We need a ready-built 4-inch long-range FPV quadcopter for a chain of drone shops. Their customers fly far out over hills in dry weather, through goggles, and bring the craft back to the shop when they break it. Plan on 1,000 a year. It runs on a 14.8 V 4S pack of 3000 mAh and about 200 g, which the pilot buys separately and holds down with 15 mm straps. I want 20 minutes in the air at an average draw of 110 W. Without the pack it should weigh no more than 215 g, and with propellers fitted and free to turn it has to sit in a rucksack compartment 280 wide, 240 long and 70 mm high.

Some things are fixed. Propellers are the standard 4-inch two-blade type with a 1.5 mm centre pin and two M2 screws 5 mm apart. The battery plug is an XT30. The camera is 20 mm wide with two M2 threads in each side, 16 mm apart, and a 148 degree lens. No blade may show in the middle 120 degrees of the picture, side to side, and the pilot must be able to set the camera by hand anywhere from 12 to 25 degrees up. The video unit is 33.5 mm square and 13 high, with four M2 threads on a 25.5 mm square. If the signal drops the craft needs to know where it is, and you should be able to find it by ear in long grass.

An arm should take 60 N at the motor, up or down, without staying bent. When one does break, the shop must be able to swap it with the circuit boards left in place, and the pilot must reach the data socket without tools. We're a small routing and machining shop: we can't work carbon laminate, and we can't print soft plastics.

## Design

## What the brief means in numbers

I budget 192 g for the craft, against a design figure of 178 g, to leave a margin until one is weighed. With the pack that is 392 g, or 3.85 N, so each rotor hovers at 0.96 N. The pack holds 3.0 Ah × 14.8 V = 44 Wh; 110 W for 0.33 h takes 36 Wh.

The hard cases are a 60 N knock at the motor with the longest arm, and the front propellers' place in the picture.

## Keeping the blades out of the picture

Positions are from the midpoint between the motors: x to the left, y to the rear. The lens front lies at y = -78 when the camera is tilted fully up, its worst case. Blade tips turn at a radius of 50.7 mm.

| Motor layout, same 178 mm diagonal | Clear picture width | Result |
|---|---|---|
| Square X, motors at ±63, ±63 | 104° | Fails 120°; tips also come within 12.3 mm of the centreline and hit a nose 14.6 mm wide each side |
| Front ±74, -53.5; rear ±68.5, 53.5 | 135° | Chosen |

In the chosen layout the front motor is 78 mm from the lens, 18° behind square, and its disc covers 41° to either side: 90 + 18 - 41 = 67° off the nose, or about 135° in all. Front and rear discs pass 5.7 mm apart. The front arms lean 16° forward and the rear arms sweep 52° back.

## Arms that come out with the boards in place

A frame cut in one piece would have the fewest joints, but one broken arm would then mean stripping the whole craft. I use four separate arms between a base plate and a clamp plate, each held by two M2 screws. The root is forked round one of the screws that carry the boards, so the arm slides out sideways while that screw stays put.

The rear arm governs, with its outer root screw 75.2 mm from the motor. There it is 7 mm wide, less a 2.2 mm hole.

| Rear arm | Load at yield or break: strength × 4.8 × t² / 6 / 75.2 |
|---|---|
| Phenolic laminate, 3.6 mm, about 130 MPa | 18 N |
| 6061-T6, 3.6 mm, 275 MPa | 38 N |
| 7075-T6, 3.0 mm, 500 MPa | 48 N |
| 7075-T6, 3.6 mm, 500 MPa | 69 N, chosen |

The inner screw is 24 mm further in, so 60 N at the motor pulls the outer screw with 60 × 99 / 24 = 248 N. Its head presses on the base plate with 248 / 5.8 mm² = 43 MPa, preload aside; phenolic laminate bears about 250 MPa flatwise. As far as pressure goes, the plates can therefore be phenolic laminate, at half the density of aluminium. How the clamp plate bends round its press nuts needs a test. Before that, the plates' share of the 60 × 99 mm = 5.9 N·m at the inner screw must be worked out; if it is too much for them, they become thicker or aluminium.

## Motors and propellers

Each motor is a direct-drive outrunner with a 15 × 5 mm stator, wound for 2800 rpm/V. That gives 3.4 mN·m/A: 27 mN·m lasting at 8 A and 41 mN·m for seconds at 12 A.

With a thrust coefficient of 0.12 and a power coefficient of 0.06, both assumed, 28,000 rpm gives 3.3 N and needs about 27 mN·m. Hover then needs about 8 mN·m, and full thrust is 3.4 times the weight.

Ideal hover power is 6.7 W a rotor, 27 W in all. At 40 % efficiency from battery to air that becomes 67 W; about 13 W for video and control brings it to 80 W.

Two 2 × 5 × 2.5 mm shielded bearings sit at the ends of the base's tube. The rotor pulls upward, and a washer and clip under the lower bearing hold it down.

## A camera held clear of the metal frame

Two silicone dampers lie against the camera's flanks and fill windows in the aluminium nose plates. The screw heads bear on the silicone. The lower screws are the pivot; the upper ones run in curved slots from 10° to 29°. Ribs 0.3 mm high are pressed flat when the cage closes, and their friction holds the angle.

## Power, boards and wires

Both boards float on silicone grommets on a 20 mm square of M2 screws. The speed controller is the lower one. Each motor's three leads run along the top of its arm and rise between side cover and board, a gap of 1.7 mm for a 1.4 mm lead. They end on pads that an iron reaches from the side with the cover off.

The video unit sits behind the boards, over two air slots, and draws its supply straight from the speed controller. The camera cable lies in an S between the boards, which gives it slack for the tilt. A satellite receiver stands on the nose and a buzzer sits at the tail.

The data socket is a USB-C on the flight controller's right edge, as the left edge carries the radios' wires. Standing on the board it would clear the cover's slope by only 0.2 mm, so it is sunk 0.8 mm into a notch and clears it by 0.6 mm.

## Materials and processes at 1,000 a year

| Pieces | Material | Process, and what it asks |
|---|---|---|
| Base, clamp, top plate | Phenolic laminate, 1.5, 1.5, 2 mm | Routed; flat outlines with rounded inner corners |
| Arms | 7075-T6, 3.6 mm | Milled flat, anodised; one piece turned over serves left and right |
| Nose plates | 7075-T6, 4 mm | Milled, tapped from the edges |
| Standoffs | 6061-T6 | Turned |
| Motor base, bell cap | 7075-T6 | Turned, then milled |
| Flux ring; shaft | Mild steel; stainless 420 | Turned; shaft hardened and ground |
| Dampers | Silicone | Moulded |
| Feet | TPU | Injection moulded, since we can't print it |
| Side covers, antenna and satellite holders | PA12 | Sintered from powder, no supports; slits and thin walls give the spring |
| Battery pad | EPDM | Die-cut |
| Two circuit boards | FR4 | Multilayer, reflowed |

Propellers, wound stators, magnets, bearings, camera, video unit, radios, antennas, plugs, data socket and screws are bought.

## Assembly and service

1. Build the four motors. Press the nuts into the clamp plate and screw on the middle standoffs.
2. Join base and clamp plate with the stack screws, slide in the arms and fit their screws. Add the other standoffs, feet and motors.
3. Fit the speed controller and solder its leads, then the flight controller, video unit, radios and antenna holders.
4. Fit the camera cage, top plate, pad and satellite receiver. Clip on the covers; propellers go on last.

To change an arm, take off its motor and foot, cut the lead tie and remove two root screws. The side covers pull off by hand, and the right one bares the data socket.

## Check against the brief

| Target | Verdict |
|---|---|
| 280 × 240 × 70 mm | Met: 250 × 209 × 62 |
| 215 g without pack | Met on paper: 178 g by design, 192 g budgeted; to be weighed |
| 20 min at 110 W | Energy suffices, 36 of 44 Wh; draw to be tested |
| No blade in 120° | Met: 135° at the worst tilt |
| Tilt 12 to 25° | Met: 10 to 29°; grip to be tested |
| 60 N at a motor | Arm met, 69 N; phenolic root joint to be worked out, then tested |
| Arm swap with boards in place | Met: two root screws out, and the fork slides off the board screw |
| Data socket without tools | Met: the right cover pulls off by hand and bares it |
| Position and sound | Fitted; to be tested in flight, and the buzzer in long grass. It is silent if the pack is thrown off; to cure that it needs its own cell |
| Dry outdoor use | To be tested; boards are open and bearings only shielded |
| Given propeller, plug, camera, video unit, straps | Met: 1.5 mm pin, M2 at 5 mm; XT30; 20 mm wide, M2 at 16 mm; 33.5 × 13 mm, M2 at 25.5 mm; 17 mm slots for 15 mm straps |
| 1,000 a year, no carbon, no soft printing | Materials met, as tabled above; volume not shown: the hours for 4,000 motors with 48,000 glued magnets must be worked out |

Weak spots I accept:

- Aluminium arms cost about 13 g over carbon.
- Beyond 135° the blade tips show, so a camera mode that used all 148° sideways would catch them.
- A long pack needs its second strap round the top plate's waist, over the video unit.

One I don't accept: full throttle could peak at 4 × 12 = 48 A through a plug rated for 30 A, with nothing but the pilot's thumb to end it. So the flight controller holds the pack's current to 30 A: it reads the current from the speed controller and lowers all four throttles together. Full thrust at 28,000 rpm takes 79 W at each shaft. At an assumed 75 % efficiency, and with 13 W for video and control, that is 4 × 79 / 0.75 + 13 = 434 W, or 29 A at 14.8 V. Full thrust thus needs 434 / 30 = 14.5 V at the plug, too close on assumed figures to promise it. Before release, current and heat must be measured at the plug with the throttle fully open.

A second stays open: there is no fuse or switch; pulling the plug isolates the craft, but a short far out could burn it first. Either the battery lead gets a fuse, or the shops must agree to go without.

design.py (build123d, millimetres) builds the pieces and their assembly, and ends with product, the parts list, where each made piece names the folder of its shop programs. Its other words: bodies: what moves as one, the first standing still; joins: how the copies of a body hold; joints: a tree, each at 0 in the pose drawn; holds_by: the pair that keeps a setting, or hand, or load; stops: copies that meet at the end of a range; cables: drawn only; order: each copy with the way it comes from, and how far; show: about six seconds of the product at work; in_place: wound, tied or threaded where it sits; yearly: how many are made in a year; spec: the ratings, loads, sizes and flows of such a product; drives: what moves each axis; tools: tool points with their payload; balances: it walks, flies, swims or balances. Part 1 of 2:

FILE: design.py
"""RATE L40 Pro, a 4-inch long-range FPV quadcopter. The nose points to -y; the craft's left is +x."""
import math
from functools import cache

from build123d import *


# ---- Frame: levels
BASE_Z = 4
PLATE_T = 1.5
ARM_T = 3.6
TOP_T = 2
BAY_H = 23
PAD_T = 1.5
DECK_Z = BASE_Z + PLATE_T
ARM_Z = DECK_Z + ARM_T
CLAMP_Z = ARM_Z + PLATE_T
ROOF_Z = DECK_Z + BAY_H
TOP_Z = ROOF_Z + TOP_T

# ---- Frame: plan of the left half
M2, M2_PITCH, M2_CORE, M2_CLEAR = 2, 0.4, 1.6, 2.2
HEAD_D, HEAD_H, KEY = 3.5, 1.3, 1.3
MOTOR_AT = {"front": (74, -53.5), "rear": (68.5, 53.5)}
SWEEP = {"front": -16, "rear": 52}
ROOT_SCREW = {"front": 54.5, "rear": 75.2}  # from the motor, along the arm
INNER_SCREW = {"front": (4.5, -33), "rear": (4.5, -22)}  # their nuts lie clear of the tall chips under the speed controller
ARM_W, ARM_ROOT_W = 6, 7
WAIST_X = 15.3
BUTT_Y, BUTT_GAP, FINGER_X = -29, 0.1, 7
TIE_AT = {"front": 48, "rear": 67.5}
RAIL_X = 12.6
POST_AT = {"front": (RAIL_X, -50.4), "middle": (RAIL_X, -5), "rear": (10.2, 37.8)}
POST_D, POST_THREAD, POST_DRILLED = 3.5, 5, 6
NUT_HOLE, NUT_KNURL, NUT_FLANGE, NUT_H, NUT_SHANK = 3.2, 3.4, 4.2, 0.6, 1.4
ACCESS_D = 4
SLOT_R = 0.8
POST_GRIP, ROOF_PLAY = 0.1, 0.1  # covers and holders are tight on the standoffs, and end just under the top plate

# ---- Nose cage and camera
NOSE_T, NOSE_WEB, NOSE_TAIL, NOSE_EDGE = 4, 2.5, 2, 0.4
NOSE_X = RAIL_X - NOSE_T / 2
NOSE_TOP_SCREW_Y = -64.6
NOSE_STEP_Y, STEP_PLAY = -68, 0.1  # the top plate ends short of the round root of this step, so that it lies flat on the nose plates
NOSE_FOOT_SCREW_Y = (-70.7, -74.7)
CAMERA_W, CAMERA_HOLES, CAMERA_BACK, CAMERA_THREAD = 20, 16, 7, 3.5
LENS_D, LENS_FRONT, GLASS_D = 23.3, 15.5, 15
PIVOT_Y, PIVOT_Z = -68.3, 9.2
TILT, TILT_RANGE = 25, (10, 29)  # as far as the upper screws' heads can go in the nose plates' windows
DAMPER_FACE_X = 13.2
RIB_W, RIB_H = 0.8, 0.3
DAMPER_RIBS = [((-65.5, 13), (-71.5, 13)), ((-70, 24.8), (-75, 24.8)), ((-77.6, 23.3), (-81.2, 15.2))]
NOSE_WINDOWS = (
    [(-55.6, 26.5, 0.8), (-67.4, 26.5, 0.8), (-68.6, 23.7, 0.8), (-76.5, 23.7, 0.8), (-80.9, 13.7, 0.8), (-64.2, 13.7, 0.8), (-62.3, 17, 2)],
    [(-65, 12.3, 0.8), (-73, 12.3, 0.8), (-73.8, 11.4, 0.8), (-81.3, 11.4, 0.8), (-80.2, 9.4, 0.8), (-73.2, 9.4, 0.8), (-71.6, 7.5, 0.8), (-66.9, 7.5, 0.8)],
)
NOSE_RECESS = [(-55.6, 26.5, 0.8), (-75.6, 26.5, 0.8), (-82.3, 11.3, 0.8), (-80.5, 9, 0.8), (-73.4, 9, 0.8), (-71.8, 7.4, 0.8), (-66.5, 7.4, 0.8), (-62.3, 17, 2)]

# ---- 1505 motor, heights over the arm
BOLT_CIRCLE = 12
LUG_H, LUG_W = 2.4, 3.8
TUBE_D, TUBE_H = 6.6, 9.6
BEARING_D, BEARING_W = 5, 2.5  # MR52ZZ
SHAFT_D, PILOT_D, COLLAR_D = 2, 1.5, 3
STATOR_D, STATOR_H, STATOR_Z, TEETH = 15, 5, 4.4, 9
POLES, AIR_GAP = 12, 0.2
MAGNET_W, MAGNET_PLAY, COMB_H = 3.5, 0.06, 1
BELL_D, RING_BORE, RING_Z, RING_TOP = 20, 18.4, 3.4, 11.2
CAP_TOP, SEAT_Z, SEAT_D, BELL_BEVEL = 12.2, 13.5, 8, 0.8
SPOKE_W, SPOKE_OFF, WINDOW_R, WINDOW_CORNER = 0.9, 2.6, 8.4, 0.55
WASHER_T, CLIP_T, GROOVE_D, GROOVE_W = 0.25, 0.4, 1.5, 0.5  # DIN 6799 1.5
SHAFT_ENDS = (-1.5, 17)
RING_PRESS, SHAFT_PRESS, GLUE, LEAD_IN = 0.04, 0.02, 0.02, 0.2
BEARING_SEAT_D, JOURNAL_D = BEARING_D - 0.01, SHAFT_D - 0.005  # the bearings are pressed in; the shaft slides out of them once its clip is off

# ---- Propeller: the standard 4 x 3 inch with T-mount, 1.5 pilot and two M2 at 5
HUB_L, HUB_W, HUB_H, HUB_SCREWS = 9.6, 7, 4.5, 5
BLADE = [  # radius, leading edge (y, z), trailing edge (y, z), thickness, camber
    (3, 2.4, 3.3, -2.4, 1.6, 1.9, 0.1), (7, 3.5, 3.8, -3.6, 1.1, 1.7, 0.3), (12, 5.2, 4.6, -5.1, 0.5, 1.45, 0.6),
    (18, 6, 4.9, -5.4, 0.4, 1.25, 0.7), (26, 6, 4.4, -4.9, 0.5, 1.1, 0.6), (35, 5.3, 3.7, -3.9, 0.6, 0.9, 0.5),
    (43, 4.4, 2.9, -3, 0.8, 0.7, 0.35), (48, 3.5, 2.4, -2.5, 1, 0.6, 0.25), (50.7, 1.4, 2, -2.3, 1.2, 0.5, 0.1),
]
BLADE_EDGE = 0.2  # the land in which a blade ends, where its mould parts
FULLNESS = ((0, 0), (0.2, 0.42), (0.45, 0.83), (0.7, 1), (0.85, 0.87), (0.95, 0.5), (1, 0))  # share of the thickness, from the trailing edge to the leading edge
BLADE_ANGLE = {"front left": 34, "front right": -41, "rear left": -17, "rear right": 62}

# ---- Board stack, 20 x 20 M2
STACK_Y, STACK_HOLES, BOARD_T, BOARD_HOLE = -27, 20, 1.6, 3
ESC_SIZE, ESC_CORNER, FC_SIZE, FC_CORNER = (29, 39), 3.4, (27, 31), 1.5
GROMMET_D, GROMMET_SHORT, GROMMET_LONG, STACK_SQUEEZE = 4.4, 2.2, 3.1, 0.4  # the lock nuts go one turn past touching
LOCK_AF, LOCK_HEX, LOCK_H = 4, 1.6, 2.2  # ISO 10511 M2
ESC_Z = CLAMP_Z + NUT_H + GROMMET_SHORT
ESC_TOP = ESC_Z + BOARD_T
FC_Z = ESC_TOP + 2 * GROMMET_LONG
PHASE_PADS = [(13.2, y) for y in (14.4, 5.85, 1.95)]  # of the rear left motor, mirrored for the others
BATTERY_PAD, BATTERY_HOLE, CAPACITOR_PADS = (4.2, -17), 2.6, [(7.7, -18), (10.2, -18)]
VIDEO_PADS = [(8.6, 17.8), (10.2, 17.8)]  # plus and minus of the video unit, on the speed controller
WIRE_PADS_X, WIRE_PADS_PITCH, WIRE_PADS_Y = 12, 1.4, {"receiver": 4.2, "Bluetooth": -1.4, "buzzer": -5.6}
CAPACITOR_D, CAPACITOR_L, CAPACITOR_PITCH, CAPACITOR_Y = 10, 12.5, 5, -52
USB_W, USB_H, USB_L, USB_SUNK = 9, 3.2, 7.3, 0.8  # USB-C data socket, sunk into the flight controller's edge to clear the side cover
SH_H, SH_OUT, SH_MOUTH = 2.8, 2, 0.55  # JST SH, 1 mm pitch: a plug's height, what stands out of its socket, and the socket's mouth behind the board's edge

# ---- Video unit, 25.5 x 25.5 M2, and radios
VTX_Y, VTX_W, VTX_H, VTX_HOLES = 15.5, 33.5, 13, 25.5
VTX_TOP = DECK_Z + VTX_H
VTX_SEAM, VTX_CARD, VTX_FINS, VENT_Z, VENT_PITCH = 11.3, 4.1, 2.6, 7.8, 1.8  # heights over the unit's foot
VTX_USB = (5, 8.5)  # a plug passes over the rear arm and its leads
TAPE_SIZE, RECEIVER_AT, BLUETOOTH_AT = (8, 9, 1.5), (11, VTX_Y + 1), (1.5, VTX_Y - 10.5)
RADIO_Z = VTX_TOP + TAPE_SIZE[2]  # foam keeps the radios off the video unit's hot metal case
GPS_Y, GPS_W, GPS_L, GPS_Z, GPS_TOP = -61.8, 12, 15.5, 36.5, 41.6
FLANGE_T = 2
MAST_AT, MAST_LEAN, MAST_SPLAY = (8.9, 46.8, 26.5), 25, 25
MAST_D, MAST_GRIP, MAST_SLIT, MAST_FOOT, SOCKET_D = 3.5, 0.08, 1.3, 7, 6
DIPOLE_Y, DIPOLE_Z, DIPOLE_L, LOOP_X, LOOP_W = 45.5, 7.6, 56, 10.3, 3.2
DIPOLE_D, LOOP_D, LOOP_MOUTH = 3, 6.4, 2.4
SLEEVE_D, SLEEVE_BORE, SLEEVE_SLIT, SPLIT_Z = 6.2, POST_D - POST_GRIP, 0.8, 12.5
BUZZER_AT, BUZZER_D, BUZZER_H, BUZZER_Z = (-5, 29.5), 9, 5.5, 22.5
PLUG_AT, PLUG_DROOP = (0, 6, 36.3), 9
LEAD_D, TIE_W, TIE_T = 1.4, 2, 0.7

# ---- Covers and feet
COVER_X, COVER_WALL, COVER_CREASE_Z, COVER_TOP = 17.2, 1, 20.8, (14.2, 27.4)
COVER_SKIRT = {"front": 13.4, "rear": 14.3}
EYE_D, EYE_BORE, EYE_MOUTH, EYE_H = 5.6, POST_D - POST_GRIP, 2.9, 3.5
EYE_WALL, EYE_BEAD_R, EYE_BEADS = 0.8, 0.6, (60, 120, 240, 300)  # a thin wall springs, and four beads grip the standoff
FOOT_H, FOOT_TIP, FOOT_TONGUE, FOOT_GRIP = 10.2, 14, 1.5, 0.1
CAP_HEAD_D, CAP_HEAD_H, CAP_KEY = 3.8, 2, 1.5  # ISO 4762 M2

UP = (Align.CENTER, Align.CENTER, Align.MIN)
DOWN = (Align.CENTER, Align.CENTER, Align.MAX)


def outline(corners):
    """A face through corners (x, y) or (x, y, radius)."""
    with BuildSketch(mode=Mode.PRIVATE) as sketch:
        with BuildLine():
            FilletPolyline([c[:2] for c in corners], radius=[c[2] if len(c) > 2 else 0 for c in corners], close=True)
        make_face()
    face = sketch.sketch.face()
    return face if face.normal_at().Z > 0 else -face


def flipped(points):
    return [(-p[0], *p[1:]) for p in points]


def both(points):
    """Points of the left half, then those of the right: holes, or the corners of a whole outline."""
    return [*points, *flipped(points)[::-1]]


def square(side, y):
    return [(i * side / 2, y + j * side / 2) for i in (1, -1) for j in (1, -1)]


def on_arm(end, back, side=0, *radius):
    """The point of a left arm that lies so far back from its motor, and so far to the side."""
    point = Vector(*MOTOR_AT[end]) + Vector(-back, side).rotate(Axis.Z, SWEEP[end])
    return (point.X, point.Y, *radius)


def in_arm(end, x, y, *radius):
    """A point of the frame's plan in the coordinates of a left arm."""
    point = (Vector(x, y) - Vector(*MOTOR_AT[end])).rotate(Axis.Z, -SWEEP[end])
    return (point.X, point.Y, *radius)


ROOT_HOLES = both([p for end in MOTOR_AT for p in (on_arm(end, ROOT_SCREW[end]), INNER_SCREW[end])])
STACK_AT = square(STACK_HOLES, STACK_Y)
PRESS_NUTS = [*ROOT_HOLES, *STACK_AT]
VTX_AT = square(VTX_HOLES, VTX_Y)
MOTOR_HOLES = [tuple(Vector(BOLT_CIRCLE / 2, 0).rotate(Axis.Z, a))[:2] for a in (45, -45, 135, -135)]
HUB_HOLES = [(HUB_SCREWS / 2, 0), (-HUB_SCREWS / 2, 0)]
SEAT_HOLES = [*HUB_HOLES, *[(y, x) for x, y in HUB_HOLES]]  # the spare pair lies under the hub
GPS_SCREWS = both([POST_AT["front"], (RAIL_X, NOSE_TOP_SCREW_Y)])
EAR = {end: ROOT_SCREW[end] - 3.2 for end in MOTOR_AT}  # where the plates end on each arm
TOP_SLOTS = (
    [(2.9, -0.2, SLOT_R), (6.4, -3.8, 1), (6.4, -17, 1), (2.9, -22.6, SLOT_R)],
    [(4.7, -29.2, SLOT_R), (4.7, -36.3, 1), (1.6, -40.8, SLOT_R), (1.6, -31.8, 1)],
)


# ---------------------------------------------------------------- plates, arms and standoffs
def make_base_plate():
    half = ARM_ROOT_W / 2
    edge = [(7, -81.5, 1), (10.3, -79.4, 0.5), (10.3, -77.1, SLOT_R), (14.8, -77.1, 1), (14.8, -68, 2), (13, -65, 3), (13, -55, 3), (15.2, -52.5, 2),
            (15.2, -41, 1), on_arm("front", EAR["front"], -half, 1), on_arm("front", EAR["front"], half, 1), (WAIST_X, -33, 1.5), (WAIST_X, -20.4, 2),
            on_arm("rear", EAR["rear"], -half, 1), on_arm("rear", EAR["rear"], half, 1), (18, -5.5, SLOT_R), (15.3, -2, 2), (15.3, 5, 2), (12.5, 8.5, 2),
            (12.5, 22.5, 2), (15.3, 26, 2), (15.3, 30.5, 2), (13, 34, 2), (13, 40.6, 2.5), (8, 40.6, 1), (6.5, 39, 1)]
    chin = [(1.6, -77.8, SLOT_R), (5.6, -76, SLOT_R), (5.6, -69.5, SLOT_R), (1.6, -72, SLOT_R)]
    with BuildPart() as plate:
        with BuildSketch():
            add(outline(both(edge)))
            with Locations(*ROOT_HOLES, *STACK_AT, *VTX_AT, *both([POST_AT["front"], POST_AT["rear"], *[(RAIL_X, y) for y in NOSE_FOOT_SCREW_Y]])):
                Circle(M2_CLEAR / 2, mode=Mode.SUBTRACT)
            with Locations(*both([POST_AT["middle"]])):
                Circle(ACCESS_D / 2, mode=Mode.SUBTRACT)  # for the key and the screws under the middle standoffs
            for vent in (chin, flipped(chin)):
                add(outline(vent), mode=Mode.SUBTRACT)
            with Locations(*both([(4.5, VTX_Y)])):
                SlotOverall(22, 5, rotation=90, mode=Mode.SUBTRACT)  # air for the video unit
        extrude(amount=PLATE_T)
    return plate.part


def make_clamp_plate():
    half = ARM_ROOT_W / 2 - 0.3
    edge = [(13.5, -41, 1), (16.5, -40.3, 2), on_arm("front", EAR["front"], -half, 1), on_arm("front", EAR["front"], half, 1), (14.3, -33, 1.5), (14.3, -21.2, 2),
            on_arm("rear", EAR["rear"], -half, 1), on_arm("rear", EAR["rear"], half, 1), (17.5, -6, SLOT_R), (14.8, -2.3, 2), (10, -2.3, 2), (6, -15, 2)]
    with BuildPart() as plate:
        with BuildSketch():
            add(outline(both(edge)))
            with Locations(*PRESS_NUTS):
                Circle(NUT_HOLE / 2, mode=Mode.SUBTRACT)
            with Locations(*both([POST_AT["middle"]])):
                Circle(M2_CLEAR / 2, mode=Mode.SUBTRACT)
        extrude(amount=PLATE_T)
    return plate.part


def make_top_plate():
    front = NOSE_STEP_Y + SLOT_R + STEP_PLAY
    edge = [(6, -59.5, 2), (10.4, -62, SLOT_R), (10.4, front, SLOT_R), (14.9, front, 1), (14.9, -62.5, 1), (14.3, -61, 1), (14.3, -54.5, 1), (14.9, -53, 1),
            (14.9, -48, 2), (12.9, -44, 3), (12.9, -10.5, 3), (15.1, -7, 2), (15.1, -3, 2), (14, 2, 3), (12.7, 5, 3), (12.7, 22.5, 3), (14.2, 26, 2), (12.8, 40.6, 2.2),
            (8.3, 40.6, 1), (6.3, 38.8, 1)]
    rear_slot = [(2.9, 29.4, SLOT_R), (6.4, 25.8, 1), (6.4, 5, SLOT_R), (2.9, 9.5, 1)]
    with BuildPart() as plate:
        with BuildSketch():
            add(outline(both(edge)))
            for slot in (*TOP_SLOTS, rear_slot):
                add([outline(slot), outline(flipped(slot))], mode=Mode.SUBTRACT)
            with Locations(*both([(10.4, -25.8)])):
                SlotOverall(17, 2, rotation=90, mode=Mode.SUBTRACT)  # for a 15 mm battery strap; a long pack's second strap goes round the waist over the video unit
            with Locations((0, -50)):
                RectangleRounded(11, 7, 2, mode=Mode.SUBTRACT)  # battery lead and receiver wires
            with Locations(*GPS_SCREWS, *both([POST_AT["middle"], POST_AT["rear"]])):
                Circle(M2_CLEAR / 2, mode=Mode.SUBTRACT)
        extrude(amount=TOP_T)
    return plate.part


def make_battery_pad():
    edge = [(2.5, -45.3, 0.5), (3.6, -46.6, 0.5), (6, -46.6, 1), (10.3, -38, 2), (10.3, -34.8, 0.5), (9.4, -34, 0.5), (9.4, -17.6, 0.5), (10.3, -16.8, 0.5),
            (10.3, 15, 2), (6.4, 22, 0.6), (6.4, 5, SLOT_R), (2.9, 9.5, 1), (2.9, 18.5, 1), (0.8, 22, 0.5)]
    with BuildPart() as pad:
        with BuildSketch():
            add(outline(both(edge)))
            for slot in TOP_SLOTS:
                add([outline(slot), outline(flipped(slot))], mode=Mode.SUBTRACT)
        extrude(amount=PAD_T)
    return pad.part


ARM_PAD = [(-7, ARM_W / 2, SLOT_R), (-6.4, 6.4, 1.9), (-2.4, 6.4, 1.9), (0, 4.4, 1.3), (2.4, 6.4, 1.9), (6.4, 6.4, 1.9), (6.6, 3.4, SLOT_R), (12, 0.9, 0.8)]


def arm(end, root):
    """An arm about its motor's axis, +x outward. The right one is the same piece turned over."""
    half = ARM_ROOT_W / 2
    edge = [*ARM_PAD, *[(u, -v, r) for u, v, r in ARM_PAD[::-1]], (-EAR[end], -half, 0), *[in_arm(end, *p) for p in root], (-EAR[end], half, 0)]
    with BuildPart() as piece:
        with BuildSketch():
            add(outline(edge))
            with Locations(*MOTOR_HOLES, (-ROOT_SCREW[end], 0), in_arm(end, *INNER_SCREW[end])):
                Circle(M2_CLEAR / 2, mode=Mode.SUBTRACT)
            Circle(2.4, mode=Mode.SUBTRACT)  # relief for the shaft's clip
        extrude(amount=ARM_T)
    return piece.part


def fork(way, finger, heel):
    """A slot round the stack screw, so that an arm slides out sideways with the boards in place."""
    x, y, half = STACK_HOLES / 2 + M2_CLEAR / 2, STACK_Y + way * STACK_HOLES / 2, way * M2_CLEAR / 2
    return [(FINGER_X, finger, SLOT_R), (FINGER_X, y + half, SLOT_R), (x, y + half, 1), (x, y - half, 1), (heel, y - half, 1)]


def make_front_arm():
    butt = BUTT_Y - BUTT_GAP  # in a crash the roots bear on each other
    return arm("front", [(15, -40.3, 2), *fork(-1, -40.3, BUTT_GAP), (BUTT_GAP, butt, 0.5), (WAIST_X, butt, 0.5), (WAIST_X, -33, 1.5)])


def make_rear_arm():
    butt = BUTT_Y + BUTT_GAP
    return arm("rear", [(WAIST_X, -20.4, 2), (WAIST_X, butt, 0.5), (BUTT_GAP, butt, 0.5), (BUTT_GAP, -21.5, 1), *fork(1, -13.8, 3.5)[::-1], (11.6, -13.8, 2)])


POST_Z = {"front": (DECK_Z, ROOF_Z - NOSE_TAIL), "middle": (CLAMP_Z, ROOF_Z), "rear": (DECK_Z, ROOF_Z)}
POST_L = {where: round(top - foot, 1) for where, (foot, top) in POST_Z.items()}


def standoff(length):
    with BuildPart() as post:
        Cylinder(POST_D / 2, length, align=UP)
        chamfer(post.edges().filter_by(GeomType.CIRCLE), 0.2)
        with Locations(Plane.XY.offset(length), Plane.XY.reverse()):
            Hole(M2_CORE / 2, POST_DRILLED)
            Hole(M2 / 2, POST_THREAD)
    return post.part


def make_front_standoff():
    return standoff(POST_L["front"])


def make_middle_standoff():
    return standoff(POST_L["middle"])


def make_rear_standoff():
    return standoff(POST_L["rear"])


# ---------------------------------------------------------------- nose cage
def upper_screw(tilt):
    """(y, z) of the camera's upper screws."""
    return (PIVOT_Y + CAMERA_HOLES * math.sin(math.radians(tilt)), PIVOT_Z + CAMERA_HOLES * math.cos(math.radians(tilt)))


NOSE_OUTLINE = [(-47.6, ROOF_Z, 0.5), (NOSE_STEP_Y, ROOF_Z, SLOT_R), (NOSE_STEP_Y, TOP_Z, 0.5), (-77.9, TOP_Z, 0.8), (-86.3, 11.2, 0.8), (-80.4, BASE_Z, 0.8), (-78.1, BASE_Z, 0.5),
                (-78.1, DECK_Z, SLOT_R), (-65.6, DECK_Z, 0.8), (-53.6, ROOF_Z - NOSE_TAIL, SLOT_R), (-47.6, ROOF_Z - NOSE_TAIL, 0.5)]


@cache
def make_left_nose_plate():
    """Inner face on x = 0; y and z are the frame's."""
    with BuildPart() as plate:
        with BuildSketch(Plane.YZ):
            add(outline(NOSE_OUTLINE))
            add([outline(window) for window in NOSE_WINDOWS], mode=Mode.SUBTRACT)
        extrude(amount=NOSE_T)
        chamfer(plate.faces().sort_by(Axis.X)[-1].outer_wire().edges(), NOSE_EDGE)
        with BuildSketch(Plane.YZ.offset(NOSE_WEB)):
            add(outline(NOSE_RECESS))
        extrude(amount=NOSE_T, mode=Mode.SUBTRACT)
        with Locations((NOSE_T / 2, POST_AT["front"][1], ROOF_Z)):
            Hole(M2_CLEAR / 2, NOSE_TAIL)
        with Locations((NOSE_T / 2, NOSE_TOP_SCREW_Y, ROOF_Z)):
            Hole(M2 / 2, 3)
        with Locations(*[Plane((NOSE_T / 2, y, DECK_Z), z_dir=(0, 0, -1)) for y in NOSE_FOOT_SCREW_Y]):
            Hole(M2 / 2, 4.5)
    return plate.part


def make_right_nose_plate():
    with BuildPart() as plate:
        add(mirror(make_left_nose_plate(), Plane.YZ, mode=Mode.PRIVATE))
    return plate.part


SQUEEZE = 0.1  # the dampers are drawn free: the screw heads squeeze their plugs, and the cage presses their ribs flat, which holds the tilt
DAMPER_FLANGE = NOSE_X - CAMERA_W / 2
DAMPER_T = (DAMPER_FACE_X - CAMERA_W / 2) / (1 - SQUEEZE)


@cache
def make_left_camera_damper():
    """A flange on the camera's flank, at x = 0, and two plugs that fill the nose plate's windows."""
    with BuildPart() as damper:
        with BuildSketch(Plane.YZ):
            add(outline([(-55.4, 27.4, 1), (-76.8, 27.4, 1), (-84, 11.2, 1), (-79.6, 6.2, 1), (-66.2, 6.2, 1)]))
        extrude(amount=DAMPER_FLANGE)
        with BuildSketch(Plane.YZ):
            for start, end in DAMPER_RIBS:
                SlotCenterPoint((Vector(start) + Vector(end)) / 2, end, RIB_W)
        extrude(amount=DAMPER_FLANGE + RIB_H)
        with BuildSketch(Plane.YZ):
            add([outline(window) for window in NOSE_WINDOWS])
        extrude(amount=DAMPER_T)
        with BuildSketch(Plane.YZ):
            add(outline([(-63.2, 21.6, 1), (-75.2, 21.6, 1.2), (-77.8, 15.5, 0.8), (-65.6, 15.5, 1)]))
            with Locations((PIVOT_Y, PIVOT_Z)):
                Circle(M2 / 2 + 0.05)
            with BuildLine():
                track = ThreePointArc(upper_screw(TILT_RANGE[0]), upper_screw(TILT), upper_screw(TILT_RANGE[1]))
            SlotArc(track, M2 + 0.1)  # the camera's range of tilt
        extrude(amount=DAMPER_T, mode=Mode.SUBTRACT)
    return damper.part


def make_right_camera_damper():
    with BuildPart() as damper:
        add(mirror(make_left_camera_damper(), Plane.YZ, mode=Mode.PRIVATE))
    return damper.part


def make_camera():
    """About the line of its lower screws, looking along -y."""
    axis = Plane.XZ.shift_origin((0, 0, CAMERA_HOLES / 2))
    low, high = (CAMERA_HOLES - CAMERA_W) / 2, (CAMERA_HOLES + CAMERA_W) / 2
    with BuildPart() as camera:
        with BuildSketch(Plane.YZ):
            add(outline([(-3.5, low, 0.5), (3, low, 1), (CAMERA_BACK, 2, 1), (CAMERA_BACK, high, 1.5), (-3.5, high, 0.5)]))
        extrude(amount=CAMERA_W / 2, both=True)
        with BuildSketch(axis.offset(3)):
            Circle(LENS_D / 2 - 1.2)
            Rectangle(CAMERA_W, LENS_D, mode=Mode.INTERSECT)
        extrude(amount=3)
        with BuildSketch(axis.offset(6)):
            Circle(LENS_D / 2)
            Rectangle(CAMERA_W, LENS_D + 1, mode=Mode.INTERSECT)
        extrude(amount=LENS_FRONT - 6)
        chamfer(camera.faces().sort_by(Axis.Y)[0].edges().filter_by(GeomType.CIRCLE), 0.5)
        with Locations(axis.offset(LENS_FRONT)):
            Hole(GLASS_D / 2, 2)
        chamfer(camera.faces().sort_by(Axis.Y)[0].inner_wires()[0].edges(), 0.6)
        with Locations(*[Plane((side * CAMERA_W / 2, 0, z), z_dir=(side, 0, 0)) for side in (1, -1) for z in (0, CAMERA_HOLES)]):
            Hole(M2 / 2, CAMERA_THREAD)
    return camera.part


def make_lens():
    with BuildPart() as lens:
        with BuildSketch(Plane.XZ):
            with BuildLine():
                Polyline((0, 2.6), (0, 0), (GLASS_D / 2, 0), (GLASS_D / 2, 1.3))
                TangentArc((0, 2.6), (GLASS_D / 2, 1.3), tangent=(1, 0))
            make_face()
        revolve(axis=Axis.Z)
    return lens.part


# ---------------------------------------------------------------- motors
def revolved(profile):
    with BuildSketch(Plane.XZ, mode=Mode.PRIVATE) as section:
        add(outline(profile))
    return section.sketch


BASE_HUB_D, STATOR_SEAT_D, SHOULDER_D = 9, 7.6, 4.2


def make_motor_base():
    with BuildPart() as base:
        with BuildSketch() as foot:
            Circle(BASE_HUB_D / 2)
            for angle in (45, -45):
                SlotOverall(BOLT_CIRCLE + LUG_W, LUG_W, rotation=angle)
            fillet([v for v in foot.vertices() if abs(math.hypot(v.X, v.Y) - BASE_HUB_D / 2) < 0.01], 1.4)
        extrude(amount=LUG_H)
        Cylinder(STATOR_SEAT_D / 2, STATOR_Z, align=UP)
        Cylinder(TUBE_D / 2 - GLUE, TUBE_H, align=UP)
        chamfer(base.edges().sort_by(Axis.Z)[-1], 0.2)
        with Locations(Plane.XY.offset(TUBE_H), Plane.XY.reverse()):
            CounterBoreHole(SHOULDER_D / 2, BEARING_SEAT_D / 2, BEARING_W)
            CounterSinkHole(BEARING_SEAT_D / 2, BEARING_SEAT_D / 2 + LEAD_IN, 1, 90)
        with Locations(*[(x, y, LUG_H) for x, y in MOTOR_HOLES]):
            Hole(M2 / 2)
    return base.part


MAGNET_TOP, BOSS_Z, WEB_Z = STATOR_Z + STATOR_H, 10.1, 11
SPIGOT_Z = MAGNET_TOP - COMB_H
SPIGOT_D, CAP_BORE, CAP_SEAT_D = RING_BORE + RING_PRESS, SHAFT_D, SHAFT_D + SHAFT_PRESS
CAP_SPIGOT = [(SPIGOT_D / 2 - 0.2, SPIGOT_Z), (SPIGOT_D / 2, SPIGOT_Z + 0.2), (SPIGOT_D / 2, RING_TOP), (BELL_D / 2, RING_TOP), (BELL_D / 2, CAP_TOP - BELL_BEVEL)]
CAP_CROWN = [(BELL_D / 2 - BELL_BEVEL, CAP_TOP), (WINDOW_R, CAP_TOP), (SEAT_D / 2 + 0.6, SEAT_Z - 0.6), (SEAT_D / 2, SEAT_Z)]
CAP_PROFILE = [(CAP_BORE / 2, BOSS_Z), (SEAT_D / 2, BOSS_Z), (SEAT_D / 2, WEB_Z), (WINDOW_R, WEB_Z), (WINDOW_R, SPIGOT_Z), *CAP_SPIGOT, *CAP_CROWN, (CAP_BORE / 2, SEAT_Z)]


@cache
def bell_windows():
    """Eight windows between four pairs of parallel spokes."""
    with BuildSketch(mode=Mode.PRIVATE) as windows:
        Circle(WINDOW_R)
        Circle(SEAT_D / 2 + 0.1, mode=Mode.SUBTRACT)
        with PolarLocations(SPOKE_OFF, 4, start_angle=45):
            Rectangle(SPOKE_W, BELL_D, mode=Mode.SUBTRACT)
        fillet([v for v in windows.vertices() if len([e for e in windows.edges() if e.distance_to(v) < 1e-6]) == 2], WINDOW_CORNER)
    return windows.sketch


def make_bell_cap():
    """The spigot ends in a comb, whose notches space and seat the magnets. The bonded bell is balanced to G6.3 with putty between them."""
    with BuildPart() as cap:
        revolve(revolved(CAP_PROFILE), Axis.Z)
        with BuildSketch(Plane.XY.offset(SPIGOT_Z)):
            with PolarLocations(RING_BORE / 2, POLES):
                Rectangle(3, MAGNET_W + MAGNET_PLAY)
        extrude(amount=COMB_H, mode=Mode.SUBTRACT)
        extrude(bell_windows(), amount=SEAT_Z, mode=Mode.SUBTRACT)
        with Locations(*[(x, y, SEAT_Z) for x, y in SEAT_HOLES]):
            Hole(M2 / 2)
    return cap.part


def ring(outside, bore, height):
    with BuildPart() as piece:
        Cylinder(outside / 2, height, align=UP)
        Hole(bore / 2)
    return piece.part


def make_flux_ring():
    with BuildPart() as piece:
        Cylinder(BELL_D / 2, RING_TOP - RING_Z, align=UP)
        Hole(RING_BORE / 2)
        chamfer(piece.edges().filter_by(GeomType.CIRCLE).group_by(Axis.Z)[-1].sort_by(SortBy.RADIUS)[0], 0.15)
    return piece.part


GROOVE_Z = -WASHER_T - GROOVE_W
STEP_Z, STEP_L = SEAT_Z - 0.1, 0.3


def make_motor_shaft():
    foot, tip = SHAFT_ENDS
    r, pilot, groove, collar, seat = (d / 2 for d in (JOURNAL_D, PILOT_D, GROOVE_D, COLLAR_D, CAP_SEAT_D))
    with BuildPart() as shaft:
        revolve(revolved([(0, foot), (r - 0.2, foot), (r, foot + 0.2), (r, GROOVE_Z), (groove, GROOVE_Z), (groove, -WASHER_T), (r, -WASHER_T),
                          (r, TUBE_H), (collar, TUBE_H), (collar, BOSS_Z), (seat, BOSS_Z), (seat, STEP_Z - STEP_L), (pilot, STEP_Z), (pilot, tip - 0.2), (pilot - 0.2, tip), (0, tip)]), Axis.Z)
    return shaft.part


def make_stator_core():
    with BuildPart() as core:
        with BuildSketch():
            Circle(STATOR_D / 2)
            Circle(STATOR_D / 2 - 0.6, mode=Mode.SUBTRACT)
            with PolarLocations(STATOR_D / 2, TEETH, start_angle=180 / TEETH):
                Rectangle(2, 1.2, mode=Mode.SUBTRACT)
            with PolarLocations(5.4, TEETH):
                Rectangle(3.6, 1.4)
            Circle(4.2)
            Circle(TUBE_D / 2, mode=Mode.SUBTRACT)
        extrude(amount=STATOR_H)
    return core.part


def make_winding():
    """Nine coils and the wire that links them under the core."""
    with BuildPart() as coil:
        with BuildSketch(Plane((4.5, 0, STATOR_H / 2), x_dir=(0, 1, 0), z_dir=(1, 0, 0))):
            RectangleRounded(3.1, STATOR_H + 2, 1)
            Rectangle(1.4, STATOR_H, mode=Mode.SUBTRACT)
        extrude(amount=2.1)
    with BuildPart() as winding:
        with BuildSketch(Plane.XY.offset(-0.9)):
            Circle(5.3)
            Circle(4.8, mode=Mode.SUBTRACT)
        extrude(amount=0.5)
        with PolarLocations(0, TEETH):
            add(coil.part)
    return winding.part


def make_magnet():
    with BuildPart() as magnet:
        with BuildSketch():
            Circle(RING_BORE / 2 - 0.03)
            Circle(STATOR_D / 2 + AIR_GAP, mode=Mode.SUBTRACT)
            Rectangle(BELL_D, MAGNET_W, align=(Align.MIN, Align.CENTER), mode=Mode.INTERSECT)
        extrude(amount=STATOR_H)
    return magnet.part


def make_bearing_outer_ring():
    return ring(BEARING_D, 3.2, BEARING_W)


def make_bearing_inner_ring():
    return ring(3.1, SHAFT_D, BEARING_W)


def make_thrust_washer():
    return ring(3, SHAFT_D + 0.05, WASHER_T)


def make_e_clip():
    with BuildPart() as clip:
        with BuildSketch():
            Circle(2)
            Circle(GROOVE_D / 2, mode=Mode.SUBTRACT)
            Rectangle(3, 1.28, align=(Align.MIN, Align.CENTER), mode=Mode.SUBTRACT)
        extrude(amount=CLIP_T)
    return clip.part


# ---------------------------------------------------------------- propellers
def camber_line(row, s):
    """The middle of a blade's section, from its trailing edge (0) to its leading edge (1)."""
    r, y1, z1, y0, z0, _, camber = row
    return Vector(r, y0 + (y1 - y0) * s, z0 + (z1 - z0) * s + 4 * camber * s * (1 - s))


def aerofoil(row):
    """A cambered section, thickest at 0.3 of the chord behind its round nose."""
    back, face = ([camber_line(row, s) + Vector(0, 0, way * (BLADE_EDGE + (row[5] - BLADE_EDGE) * f) / 2) for s, f in FULLNESS] for way in (1, -1))
    along = [1 - math.sqrt(1.02 - s) for s, _ in FULLNESS]
    return Face(Wire([Edge.make_spline(back, parameters=along), Edge.make_line(back[-1], face[-1]), Edge.make_spline(face, parameters=along), Edge.make_line(face[0], back[0])]))


@cache
def make_ccw_propeller():
    with BuildPart() as blade:
        loft([aerofoil(row) for row in BLADE])
    with BuildPart() as propeller:
        with BuildSketch():
            SlotOverall(HUB_L, HUB_W)
        extrude(amount=HUB_H)
        chamfer(propeller.edges().group_by(Axis.Z)[0], 0.5, 1.2, reference=propeller.faces().sort_by(Axis.Z)[0])
        with PolarLocations(0, 2):
            add(blade.part)
        with Locations((0, 0, HUB_H)):
            Hole(PILOT_D / 2 + 0.025)
            with Locations(*HUB_HOLES):
                Hole(M2 / 2 + 0.05)
    return propeller.part


def make_cw_propeller():
    with BuildPart() as propeller:
        add(mirror(make_ccw_propeller(), Plane.XZ, mode=Mode.PRIVATE))
    return propeller.part


# ---------------------------------------------------------------- feet, covers and holders
def make_foot():
    """About the motor's axis, on the floor. It is pushed over the arm's tip; the heads of two motor screws, which bear on the arm, pin its tongue."""
    with BuildPart() as foot:
        with BuildSketch():
            add(outline([(6.8, 5.5, 0.5), (10.5, 4.4, 3), (FOOT_TIP, 1.4, 1), (FOOT_TIP, -1.4, 1), (10.5, -4.4, 3), (6.8, -5.5, 0.5), (5, -3.5), (5, 3.5)]))
        extrude(amount=FOOT_H)
        with BuildSketch(Plane.XZ):
            add(outline([(6.8, 0, 0.5), (10.3, 0, 1.5), (FOOT_TIP + 0.1, 3.2, 1), (FOOT_TIP + 0.1, FOOT_H, 1), (6.8, FOOT_H)]))
        extrude(amount=6, both=True, mode=Mode.INTERSECT)
        with BuildSketch(Plane.YZ):
            add(outline(both([(1.6, 0, 0.5), (5.6, 3.4, 1), (5.6, FOOT_H + 1)])))
        extrude(amount=FOOT_TIP + 1, mode=Mode.INTERSECT)
        with BuildSketch(Plane.XY.offset(DECK_Z - FOOT_TONGUE)):
            add(outline([(1.3, 7.1, 2.8), (7.1, 7.1, 2.8), (8, 3), (8, -3), (7.1, -7.1, 2.8), (1.3, -7.1, 2.8), (1.3, -2.2, 0.3), (3.2, -0.9, 0.5), (3.2, 0.9, 0.5), (1.3, 2.2, 0.3)]))
        extrude(amount=FOOT_TONGUE)
        with Locations(*[(x, y, DECK_Z) for x, y in MOTOR_HOLES[:2]]):
            Hole((CAP_HEAD_D - FOOT_GRIP) / 2)
        with BuildSketch(Plane.XY.offset(DECK_Z)):
            add(outline([(0, 7), (6.6, 7), *ARM_PAD[-2:], *[(u, -v, r) for u, v, r in ARM_PAD[:-3:-1]], (6.6, -7), (0, -7)]))
        extrude(amount=ARM_T - FOOT_GRIP, mode=Mode.SUBTRACT)
        with BuildSketch(Plane.XY.offset(ARM_Z - FOOT_GRIP)):
            add(outline([(0, 3.6), (6.9, 3.6), (10.3, 2.1), (10.3, -2.1), (6.9, -3.6), (0, -3.6)]))  # room for the bell
        extrude(amount=FOOT_H, mode=Mode.SUBTRACT)
    return foot.part


def cover_skin(inset):
    """The side cover's outer shape, or its hollow."""
    x, top = COVER_X - inset, COVER_TOP[0] - 1.1 * inset
    with BuildPart(mode=Mode.PRIVATE) as skin:
        with BuildSketch():
            add(outline([(0, -5), (x - 1.4, -5), (x, -10), (x, -41.3), (x - 1.9, -50.4), (x - 2.4, -53), (0, -53)]))
        extrude(amount=ROOF_Z)
        with BuildSketch(Plane.XZ):
            add(outline([(0, 0), (x, 0), (x, COVER_CREASE_Z), (top, COVER_TOP[1]), (top, ROOF_Z), (0, ROOF_Z)]))
        extrude(amount=60, mode=Mode.INTERSECT)
    return skin.part


def eye_hollow():
    """The inside of a cover's eye, about its standoff: a bore with beads, and a mouth with a lead-in toward -x."""
    half = EYE_MOUTH / 2
    with BuildSketch(mode=Mode.PRIVATE) as hollow:
        Circle(EYE_D / 2 - EYE_WALL)
        with Locations(*[Vector(EYE_BORE / 2 + EYE_BEAD_R, 0).rotate(Axis.Z, angle) for angle in EYE_BEADS]):
            Circle(EYE_BEAD_R, mode=Mode.SUBTRACT)
        add(outline([(0, half), (-1.7, half), (-3.2, half + 0.8), (-3.2, -half - 0.8), (-1.7, -half), (0, -half)]))
    return hollow.sketch


@cache
def make_left_side_cover():
    """In the frame's coordinates. It pulls off sideways, which bares the stack; the right one bares the USB socket."""
    top, shoulder, front = COVER_TOP[1], COVER_CREASE_Z - 0.5, POST_AT["front"][1]
    low, high = COVER_SKIRT["front"], COVER_SKIRT["rear"]
    with BuildPart() as cover:
        add(cover_skin(0))
        add(cover_skin(COVER_WALL), mode=Mode.SUBTRACT)
        with BuildSketch(Plane.YZ):
            add(outline([(-7.3, high), (-7.3, COVER_CREASE_Z, 1), (-12.7, top, 1), (-41.5, top, 1), (-49.5, shoulder, 1), (front - 0.5, shoulder), (front - 0.5, DECK_Z), (-43.8, DECK_Z),
                         (-43.8, low, 1), (-31.3, low, 0.5), (-29, ARM_Z, 0.5), (-24, ARM_Z, 0.5), (-21, low, 0.5), (-12, high, 2)]))
        extrude(amount=COVER_X + 1, mode=Mode.INTERSECT)
        with Locations((*POST_AT["front"], DECK_Z)):
            Cylinder(EYE_D / 2, shoulder - DECK_Z, align=UP)
        with BuildSketch(Plane.XY.offset(COVER_CREASE_Z - EYE_H)):  # rear eye
            with Locations(POST_AT["middle"]):
                Circle(EYE_D / 2)
            add(outline([(14, -7), (15.2, -4.8), (16.2, -7.3), (16.6, -8.8), (15.4, -8.8)]))
        extrude(amount=EYE_H)
        with BuildSketch():  # both eyes open inward and clip over their standoffs
            with Locations(POST_AT["front"], POST_AT["middle"]):
                add(eye_hollow())
        extrude(amount=COVER_CREASE_Z, mode=Mode.SUBTRACT)
        with Locations((COVER_X - COVER_WALL / 2, -26.5, CLAMP_Z)):
            Box(3.6, 3.6, COVER_WALL, align=(Align.MAX, Align.CENTER, Align.MIN))  # a ledge that rests on the clamp plate
        with Locations(*[(COVER_TOP[0] - 1.4, y, top - 0.6) for y in (-14.5, -39.5)]):
            Box(2.2, 2, ROOF_Z - ROOF_PLAY - top + 0.6, align=UP)  # lips under the top plate
        slope = Plane((COVER_X, 0, COVER_CREASE_Z), x_dir=(0, 1, 0), z_dir=(top - COVER_CREASE_Z, 0, COVER_X - COVER_TOP[0]))
        with BuildSketch(slope):
            with Locations((-16.3, 4.8), (-38.7, 4.8)):
                RegularPolygon(1.4, 3, rotation=90)
        extrude(amount=-0.3, mode=Mode.SUBTRACT)
        with BuildSketch(Plane.YZ.offset(COVER_X)):
            with Locations((-26.6, 11.2)):
                RegularPolygon(1.2, 3, rotation=-90)
        extrude(amount=-0.3, mode=Mode.SUBTRACT)
    return cover.part


def make_right_side_cover():
    with BuildPart() as cover:
        add(mirror(make_left_side_cover(), Plane.YZ, mode=Mode.PRIVATE))
    return cover.part


def make_gps_holder():
    """In the frame's coordinates. It bridges the camera; the module is taped into its pocket."""
    rear, front, half = GPS_Y + GPS_L / 2, GPS_Y - GPS_L / 2, GPS_W / 2 + 0.15
    with BuildPart() as holder:
        with BuildSketch(Plane.XY.offset(TOP_Z)):
            add(outline(both([(14.8, -67.7, 1.2), (14.8, -62.5, 1), (14.2, -61, 1), (14.2, -54.5, 1), (14.8, -53, 1), (14.8, -48, 2), (10.5, -48, 1.5), (5.8, rear, 0.5)])))
            with Locations(*GPS_SCREWS):
                Circle(M2_CLEAR / 2, mode=Mode.SUBTRACT)
        extrude(amount=FLANGE_T)
        with BuildSketch(Plane.XY.offset(TOP_Z + FLANGE_T)):
            add(outline(both([(7.8, front - 1.5), (9.3, front + 1), (9.3, rear - 2.5), (7.8, rear)])))
        with BuildSketch(Plane.XY.offset(GPS_TOP)):
            add(outline(both([(6.6, front - 1.5), (7.6, front - 0.5), (7.6, rear - 0.5), (7.2, rear)])))
        loft(ruled=True)
        with BuildSketch(Plane.YZ):
            add(outline([(-60, TOP_Z - 0.5), (-72, 35.6), (-72, TOP_Z - 0.5)]))
        extrude(amount=10, both=True, mode=Mode.SUBTRACT)
        with Locations((0, GPS_Y, GPS_Z)):
            Box(2 * half, GPS_L + 0.3, GPS_TOP, align=UP, mode=Mode.SUBTRACT)
        with Locations((0, rear, TOP_Z + FLANGE_T)):
            Box(8, 8, GPS_Z - TOP_Z, align=UP, mode=Mode.SUBTRACT)
        with Locations(*[(0, y, GPS_TOP) for y in (front + 1, rear - 3)]):
            Box(GPS_W + 4, 1.4, 1.2, align=DOWN, mode=Mode.SUBTRACT)  # notches in the rim
    return holder.part


def sleeve_bores():
    """Each sleeve is slit toward the middle, so that it springs onto its standoff."""
    x, y = POST_AT["rear"]
    with BuildSketch(mode=Mode.PRIVATE) as bores:
        for side in (1, -1):
            with Locations(Location((side * x, y), -90 - side * 60)):
                Circle(SLEEVE_BORE / 2)
                Rectangle(SLEEVE_D / 2 + 1, SLEEVE_SLIT, align=(Align.MIN, Align.CENTER))
    return bores.sketch


def make_t_antenna_holder():
    """In the frame's coordinates: two eyes for the rear standoffs and two loops for the antenna."""
    x, y = POST_AT["rear"]
    with BuildPart() as holder:
        with Locations(*[(px, py, DECK_Z) for px, py in both([(x, y)])]):
            Cylinder(SLEEVE_D / 2, SPLIT_Z - DECK_Z, align=UP)
        with Locations((0, y + 1.5, DECK_Z)):
            Box(2 * x, 1.6, SPLIT_Z - DECK_Z, align=UP)
        for side in (1, -1):
            with BuildSketch(Plane.YZ.offset(side * LOOP_X)):
                with Locations((DIPOLE_Y, DIPOLE_Z)):
                    Circle(LOOP_D / 2)
                add(outline([(y + 2, DECK_Z), (DIPOLE_Y, DECK_Z), (DIPOLE_Y, DIPOLE_Z + LOOP_D / 2), (y + 2, DIPOLE_Z + LOOP_D / 2)]))
                with Locations((DIPOLE_Y, DIPOLE_Z)):
                    Circle((DIPOLE_D - MAST_GRIP) / 2, mode=Mode.SUBTRACT)
                    add(outline(both([(LOOP_MOUTH / 2, 0), (LOOP_MOUTH / 2, -1.4), (LOOP_MOUTH / 2 + 0.6, -LOOP_D / 2)])), mode=Mode.SUBTRACT)  # stiff nylon jaws take the antenna from below
            extrude(amount=LOOP_W / 2, both=True)
        extrude(sleeve_bores(), amount=SPLIT_Z, mode=Mode.SUBTRACT)
        with Locations((0, y + 1.5, SPLIT_Z)):
            Box(4, 3, 6, mode=Mode.SUBTRACT)  # for the antenna's lead
    return holder.part


def mast_place(side):
    """Where a video antenna stands in its tie, with z along its stem."""
    return Location((side * MAST_AT[0], *MAST_AT[1:]), (-MAST_LEAN, side * MAST_SPLAY, 0))


def make_v_antenna_holder():
    """In the frame's coordinates: sleeves for the rear standoffs, two antenna sockets, one between them for a single antenna, and a ring for the buzzer."""
    x, y = POST_AT["rear"]
    top = ROOF_Z - ROOF_PLAY
    middle = Location((0, 45, 30.3), (-MAST_LEAN, 0, 0))
    with BuildPart() as holder:
        with Locations(*[(px, py, SPLIT_Z) for px, py in both([(x, y)])]):
            Cylinder(SLEEVE_D / 2, top - SPLIT_Z, align=UP)
        with Locations((0, y + 1.5, SPLIT_Z)):
            Box(2 * x, 1.6, top - SPLIT_Z, align=UP)
        with BuildSketch(Plane.YZ):
            add(outline([(y + 2, 14.5), (41.5, 14.5), (45.5, 21.5), (y + 2, 24)]))
        extrude(amount=9, both=True)
        with Locations(mast_place(1) * Pos(0, 0, 2), mast_place(-1) * Pos(0, 0, 2)):
            Cylinder(SOCKET_D / 2, MAST_FOOT + 3.2, align=DOWN)
        with Locations(middle):
            Cylinder(3.4, 10, align=DOWN)
        with BuildSketch(Plane.XY.offset(BUZZER_Z - 1)):
            with Locations(BUZZER_AT):
                Circle(BUZZER_D / 2 + 1.2)
            add(outline([(-x, y), (-x, 32), (-3, 32), (-3, y + 1.5), (-x + 2, y + 1.5)]))
        extrude(amount=top - BUZZER_Z + 1)
        with Locations((*BUZZER_AT, top)):
            CounterBoreHole(3, BUZZER_D / 2 + 0.15, top - BUZZER_Z, 10)
        with Locations((BUZZER_AT[0] - BUZZER_D / 2, BUZZER_AT[1], BUZZER_Z + 2.5)):
            Box(4, 2, 1.2, mode=Mode.SUBTRACT)  # window in the ring
        extrude(sleeve_bores(), amount=top, mode=Mode.SUBTRACT)
        with Locations(mast_place(1) * Pos(0, 0, 2), mast_place(-1) * Pos(0, 0, 2)):
            Cylinder((MAST_D - MAST_GRIP) / 2, MAST_FOOT + 2, align=DOWN, mode=Mode.SUBTRACT)
            Cylinder(1.1, MAST_FOOT + 9, align=DOWN, mode=Mode.SUBTRACT)
            Box(MAST_SLIT, SOCKET_D, MAST_FOOT + 4, align=(Align.CENTER, Align.MIN, Align.MAX), mode=Mode.SUBTRACT)  # lets the lead in, and the tie draw the socket shut
        with Locations((0, y + 3, SPLIT_Z)):
            Box(10, 6, 5, align=UP, mode=Mode.SUBTRACT)  # for the antennas' leads
        with Locations(middle):
            Cylinder(MAST_D / 2, 8, align=DOWN, mode=Mode.SUBTRACT)
            Box(1.4, 3.6, 6, align=(Align.CENTER, Align.MAX, Align.MAX), mode=Mode.SUBTRACT)
    return holder.part


# ---------------------------------------------------------------- boards
def board(size, corner, wire_holes=(), socket=False):
    with BuildPart() as bare:
        with BuildSketch() as shape:
            Rectangle(*size)
            chamfer(shape.vertices(), corner)
            with Locations(*square(STACK_HOLES, 0)):
                Circle(BOARD_HOLE / 2, mode=Mode.SUBTRACT)
            for hole in wire_holes:
                with Locations(hole):
                    Circle(BATTERY_HOLE / 2, mode=Mode.SUBTRACT)
            if socket:
                with Locations((-size[0] / 2, 0)):
                    Rectangle(2 * (USB_L + 0.1), USB_W + 0.2, mode=Mode.SUBTRACT)  # notch for the data socket
        extrude(amount=BOARD_T)
    return bare.part


def make_speed_controller():
    return board(ESC_SIZE, ESC_CORNER, both([BATTERY_PAD]))


def make_flight_controller():
    return board(FC_SIZE, FC_CORNER, socket=True)


# ---------------------------------------------------------------- bought parts
def screw(length, head=HEAD_D, height=HEAD_H, crown=1, key=KEY):
    with BuildPart() as piece:
        Cylinder(head / 2, height, align=UP)
        fillet(piece.edges().sort_by(Axis.Z)[-1], crown)
        Cylinder(M2 / 2, length, align=DOWN)
        with BuildSketch(Plane.XY.offset(height)):
            RegularPolygon(key / 2, 6, major_radius=False)
        extrude(amount=-0.9, mode=Mode.SUBTRACT)
    return piece.part


def make_camera_screw():
    return screw(6, 3, 1.4, 0.2)


def make_motor_screw():
    """Its tip ends flush with the motor's lug, 1 under the coils."""
    return screw(SCREWS["Motor screw"][0], CAP_HEAD_D, CAP_HEAD_H, 0.2, CAP_KEY)


def make_lock_nut():
    with BuildPart() as nut:
        with BuildSketch():
            RegularPolygon(LOCK_AF / 2, 6, major_radius=False)
        extrude(amount=LOCK_HEX)
        Cylinder(LOCK_AF / 2 - 0.1, LOCK_H, align=UP)
        fillet(nut.edges().sort_by(Axis.Z)[-1], 0.4)
        Hole(M2 / 2)
    return nut.part


def make_press_nut():
    with BuildPart() as nut:
        Cylinder(NUT_FLANGE / 2, NUT_H, align=UP)
        with BuildSketch():
            Circle(NUT_HOLE / 2)
            with PolarLocations(NUT_KNURL / 2 - 0.25, 12):
                RegularPolygon(0.25, 4)
        extrude(amount=-NUT_SHANK)
        Hole(M2 / 2)
    return nut.part

def make_grommet():
    with BuildPart() as grommet:
        Cylinder(GROMMET_D / 2, GROMMET_SHORT, align=DOWN)
        Cylinder(BOARD_HOLE / 2, BOARD_T, align=UP)
        with Locations((0, 0, BOARD_T)):
            Cylinder(GROMMET_D / 2, GROMMET_LONG, align=UP)
        Hole(M2 / 2 + 0.05)
    return grommet.part


def make_capacitor():
    with BuildPart() as can:
        Cylinder(CAPACITOR_D / 2, CAPACITOR_L)
        fillet(can.edges().filter_by(GeomType.CIRCLE), 0.6)
    return can.part


def make_video_unit():
    with BuildPart() as unit:
        with BuildSketch():
            RectangleRounded(VTX_W, VTX_W, 3.5)
        extrude(amount=VTX_H)
        chamfer(unit.edges().filter_by(Plane.XY), 0.8)
        with BuildSketch(Plane.XY.offset(VTX_SEAM)):  # the lid's seam
            RectangleRounded(VTX_W + 1, VTX_W + 1, 4)
            RectangleRounded(VTX_W - 0.4, VTX_W - 0.4, 3.3, mode=Mode.SUBTRACT)
        extrude(amount=0.2, mode=Mode.SUBTRACT)
        with BuildSketch(Plane.YZ.offset(-VTX_W / 2)):
            with Locations(*[(-12.2 + VENT_PITCH * k, VENT_Z) for k in (*range(9), 13, 14)]):
                RectangleRounded(1.1, 3.8, 0.4)  # vents
            with Locations((7.8, 8.4)):
                Rectangle(2, 1)  # bind button
            with Locations((4, 8.4)):
                Circle(0.5)  # lamp
            with Locations((0.3, VTX_CARD)):
                SlotOverall(12.5, 1.6)  # a card passes just over the rear arm
        extrude(amount=1.5, mode=Mode.SUBTRACT)
        with BuildSketch(Plane.YZ.offset(VTX_W / 2)):
            with Locations(*[(-12.2 + VENT_PITCH * k, VENT_Z) for k in (*range(7), 13, 14)]):
                RectangleRounded(1.1, 3.8, 0.4)
        extrude(amount=-1.5, mode=Mode.SUBTRACT)
        with BuildSketch(Plane.YZ.offset(VTX_W / 2)):
            with Locations(VTX_USB):
                SlotOverall(8.4, 2.6)  # USB-C
        extrude(amount=-6.7, mode=Mode.SUBTRACT)
        with BuildSketch(Plane.YZ):  # cooling fins across the foot
            with GridLocations(2.4, 0, 8, 1):
                Rectangle(1.7, VTX_FINS, align=(Align.CENTER, Align.MIN))
        extrude(amount=VTX_W / 2, both=True, mode=Mode.SUBTRACT)
        with BuildSketch(Plane.XY.offset(VTX_H)):
            RectangleRounded(27, 19, 1)
            RectangleRounded(26.2, 18.2, 0.6, mode=Mode.SUBTRACT)  # a groove round the lid's flat panel
            with Locations(*square(VTX_HOLES, 0)):
                Circle(2)
        extrude(amount=-0.3, mode=Mode.SUBTRACT)
        with BuildSketch(Plane.XY.offset(VTX_H)):  # the lid's screws
            with Locations(*square(VTX_HOLES, 0)):
                Circle(2)
                Circle(1.6, mode=Mode.SUBTRACT)
                RegularPolygon(KEY / 2, 6, major_radius=False)
        extrude(amount=-1, mode=Mode.SUBTRACT)
        with Locations(*[Plane((x, y, 0), z_dir=(0, 0, -1)) for x, y in square(VTX_HOLES, 0)]):
            Hole(M2 / 2, 4.5)
    return unit.part


def make_video_antenna():
    r = MAST_D / 2
    with BuildPart() as antenna:
        revolve(revolved([(0, -MAST_FOOT), (r, -MAST_FOOT), (r, 20), (2.7, 20.6), (2.7, 22.3), (6.2, 23, 1), (7.1, 25.3), (6.9, 25.45), (7.1, 25.6), (6.5, 38.9, 1.2), (0, 38.9)]), Axis.Z)
        with BuildSketch(Plane.XY.offset(28)):
            with PolarLocations(7.2, 4, start_angle=45):
                Circle(1)
        extrude(amount=12, mode=Mode.SUBTRACT)
    return antenna.part


def make_t_antenna():
    with BuildPart() as antenna:
        Cylinder(0.65, DIPOLE_L, rotation=(0, 90, 0))
        Cylinder(DIPOLE_D / 2, 2 * LOOP_X + LOOP_W, rotation=(0, 90, 0))
        for turn in (90, -90):
            Cone(2.2, 1.7, LOOP_X - LOOP_W / 2 - 0.2, align=UP, rotation=(0, turn, 0))
        Cone(1.8, 1.2, 4.6, align=UP, rotation=(60, 0, 0))
    return antenna.part


def make_gps_module():
    with BuildPart() as module:
        Box(GPS_W - 1, GPS_L - 1, 1.2, align=UP)  # shield
        with Locations((0, 0, 1.2)):
            Box(GPS_W, GPS_L, 0.8, align=UP)
        with Locations((0, GPS_L / 2 - 1, 2)):
            with GridLocations(2.4, 0, 4, 1):
                Box(1.4, 1.4, 0.1, align=UP)  # solder pads
    return module.part


def make_gps_antenna():
    with BuildPart() as patch:
        with BuildSketch():
            RectangleRounded(GPS_W, GPS_W, 1.2)
        extrude(amount=GPS_TOP - GPS_Z - 2.1)
        Box(GPS_W - 2.5, GPS_W - 2.5, GPS_TOP - GPS_Z - 2, align=UP)
    return patch.part


def make_gps_plug():
    with BuildPart() as plug:
        Box(6.4, 5, 2.8, align=DOWN)
    return plug.part


def sh_plug(ways):
    """What stands out of its socket of a JST SH plug, wires toward +y."""
    with BuildPart() as plug:
        Box(ways + 1, SH_OUT, SH_H, align=(Align.CENTER, Align.MIN, Align.CENTER))
        with Locations((0, SH_OUT, 0)):
            Box(ways + 2.4, 0.8, SH_H, align=(Align.CENTER, Align.MAX, Align.CENTER))  # grips
    return plug.part


def make_data_socket():
    """USB-C, its mouth at x = 0 toward -x; its tabs rest on the board at z = 0."""
    with BuildPart() as socket:
        with BuildSketch(Plane.YZ):
            with Locations((0, USB_H / 2 - USB_SUNK)):
                RectangleRounded(USB_W, USB_H, 1.2)
        extrude(amount=USB_L)
        with Locations((USB_L / 2, 0, 0)):
            Box(4, USB_W + 2, 0.4, align=UP)  # tabs
        with BuildSketch(Plane.YZ):
            with Locations((0, USB_H / 2 - USB_SUNK)):
                SlotOverall(8.4, 2.6)
                Rectangle(6.7, 0.7, mode=Mode.SUBTRACT)  # tongue
        extrude(amount=6.2, mode=Mode.SUBTRACT)
    return socket.part


def make_receiver():
    with BuildPart() as sleeved:
        Box(9, 21, 3.6, align=UP)
        fillet(sleeved.edges().filter_by(Axis.Y), 1.2)
    return sleeved.part


def make_bluetooth_module():
    with BuildPart() as module:
        Box(9, 11, 0.8, align=UP)
        Box(7, 8, 2.2, align=UP)
    return module.part


def make_radio_tape():
    with BuildPart() as tape:
        Box(*TAPE_SIZE, align=UP)
    return tape.part


def make_buzzer():
    with BuildPart() as buzzer:
        Cylinder(BUZZER_D / 2, BUZZER_H, align=UP)
        with Locations((0, 0, BUZZER_H)):
            Hole(0.8, 1)
    return buzzer.part


def make_battery_plug():
    """XT30U male, its mouth toward +y, with the shrink sleeves on its solder cups."""
    with BuildPart() as plug:
        with BuildSketch(Plane.XZ):
            add(outline([(5.1, 2.6, 0.4), (-3.8, 2.6, 0.4), (-5.1, 1.3, 0.4), (-5.1, -1.3, 0.4), (-3.8, -2.6, 0.4), (5.1, -2.6, 0.4)]))
        extrude(amount=-11)
        with BuildSketch(Plane.XZ.offset(-11)):
            RectangleRounded(8.8, 3.9, 1.2)
            with Locations(*both([(2.5, 0)])):
                Circle(1, mode=Mode.SUBTRACT)
        extrude(amount=6.5, mode=Mode.SUBTRACT)
        with BuildSketch(Plane.XZ):
            with Locations(*both([(2.5, 0)])):
                Circle(1.9)
        extrude(amount=11)
        with BuildSketch(Plane.XZ.offset(-0.8)):  # waist for the fingers
            Rectangle(12, 7)
            RectangleRounded(9.4, 4.6, 1.3, mode=Mode.SUBTRACT)
        extrude(amount=-1.8, mode=Mode.SUBTRACT)
    return plug.part


def make_lead_sleeve():
    with BuildPart() as sleeve:
        with BuildSketch(Plane.YZ):
            RectangleRounded(3 * LEAD_D + 1.4, LEAD_D + 0.9, 1, align=(Align.CENTER, Align.MIN))
            with Locations((0, LEAD_D / 2 + 0.4)):
                SlotOverall(3 * LEAD_D + 0.4, LEAD_D + 0.1, mode=Mode.SUBTRACT)
        extrude(amount=-11)
    return sleeve.part
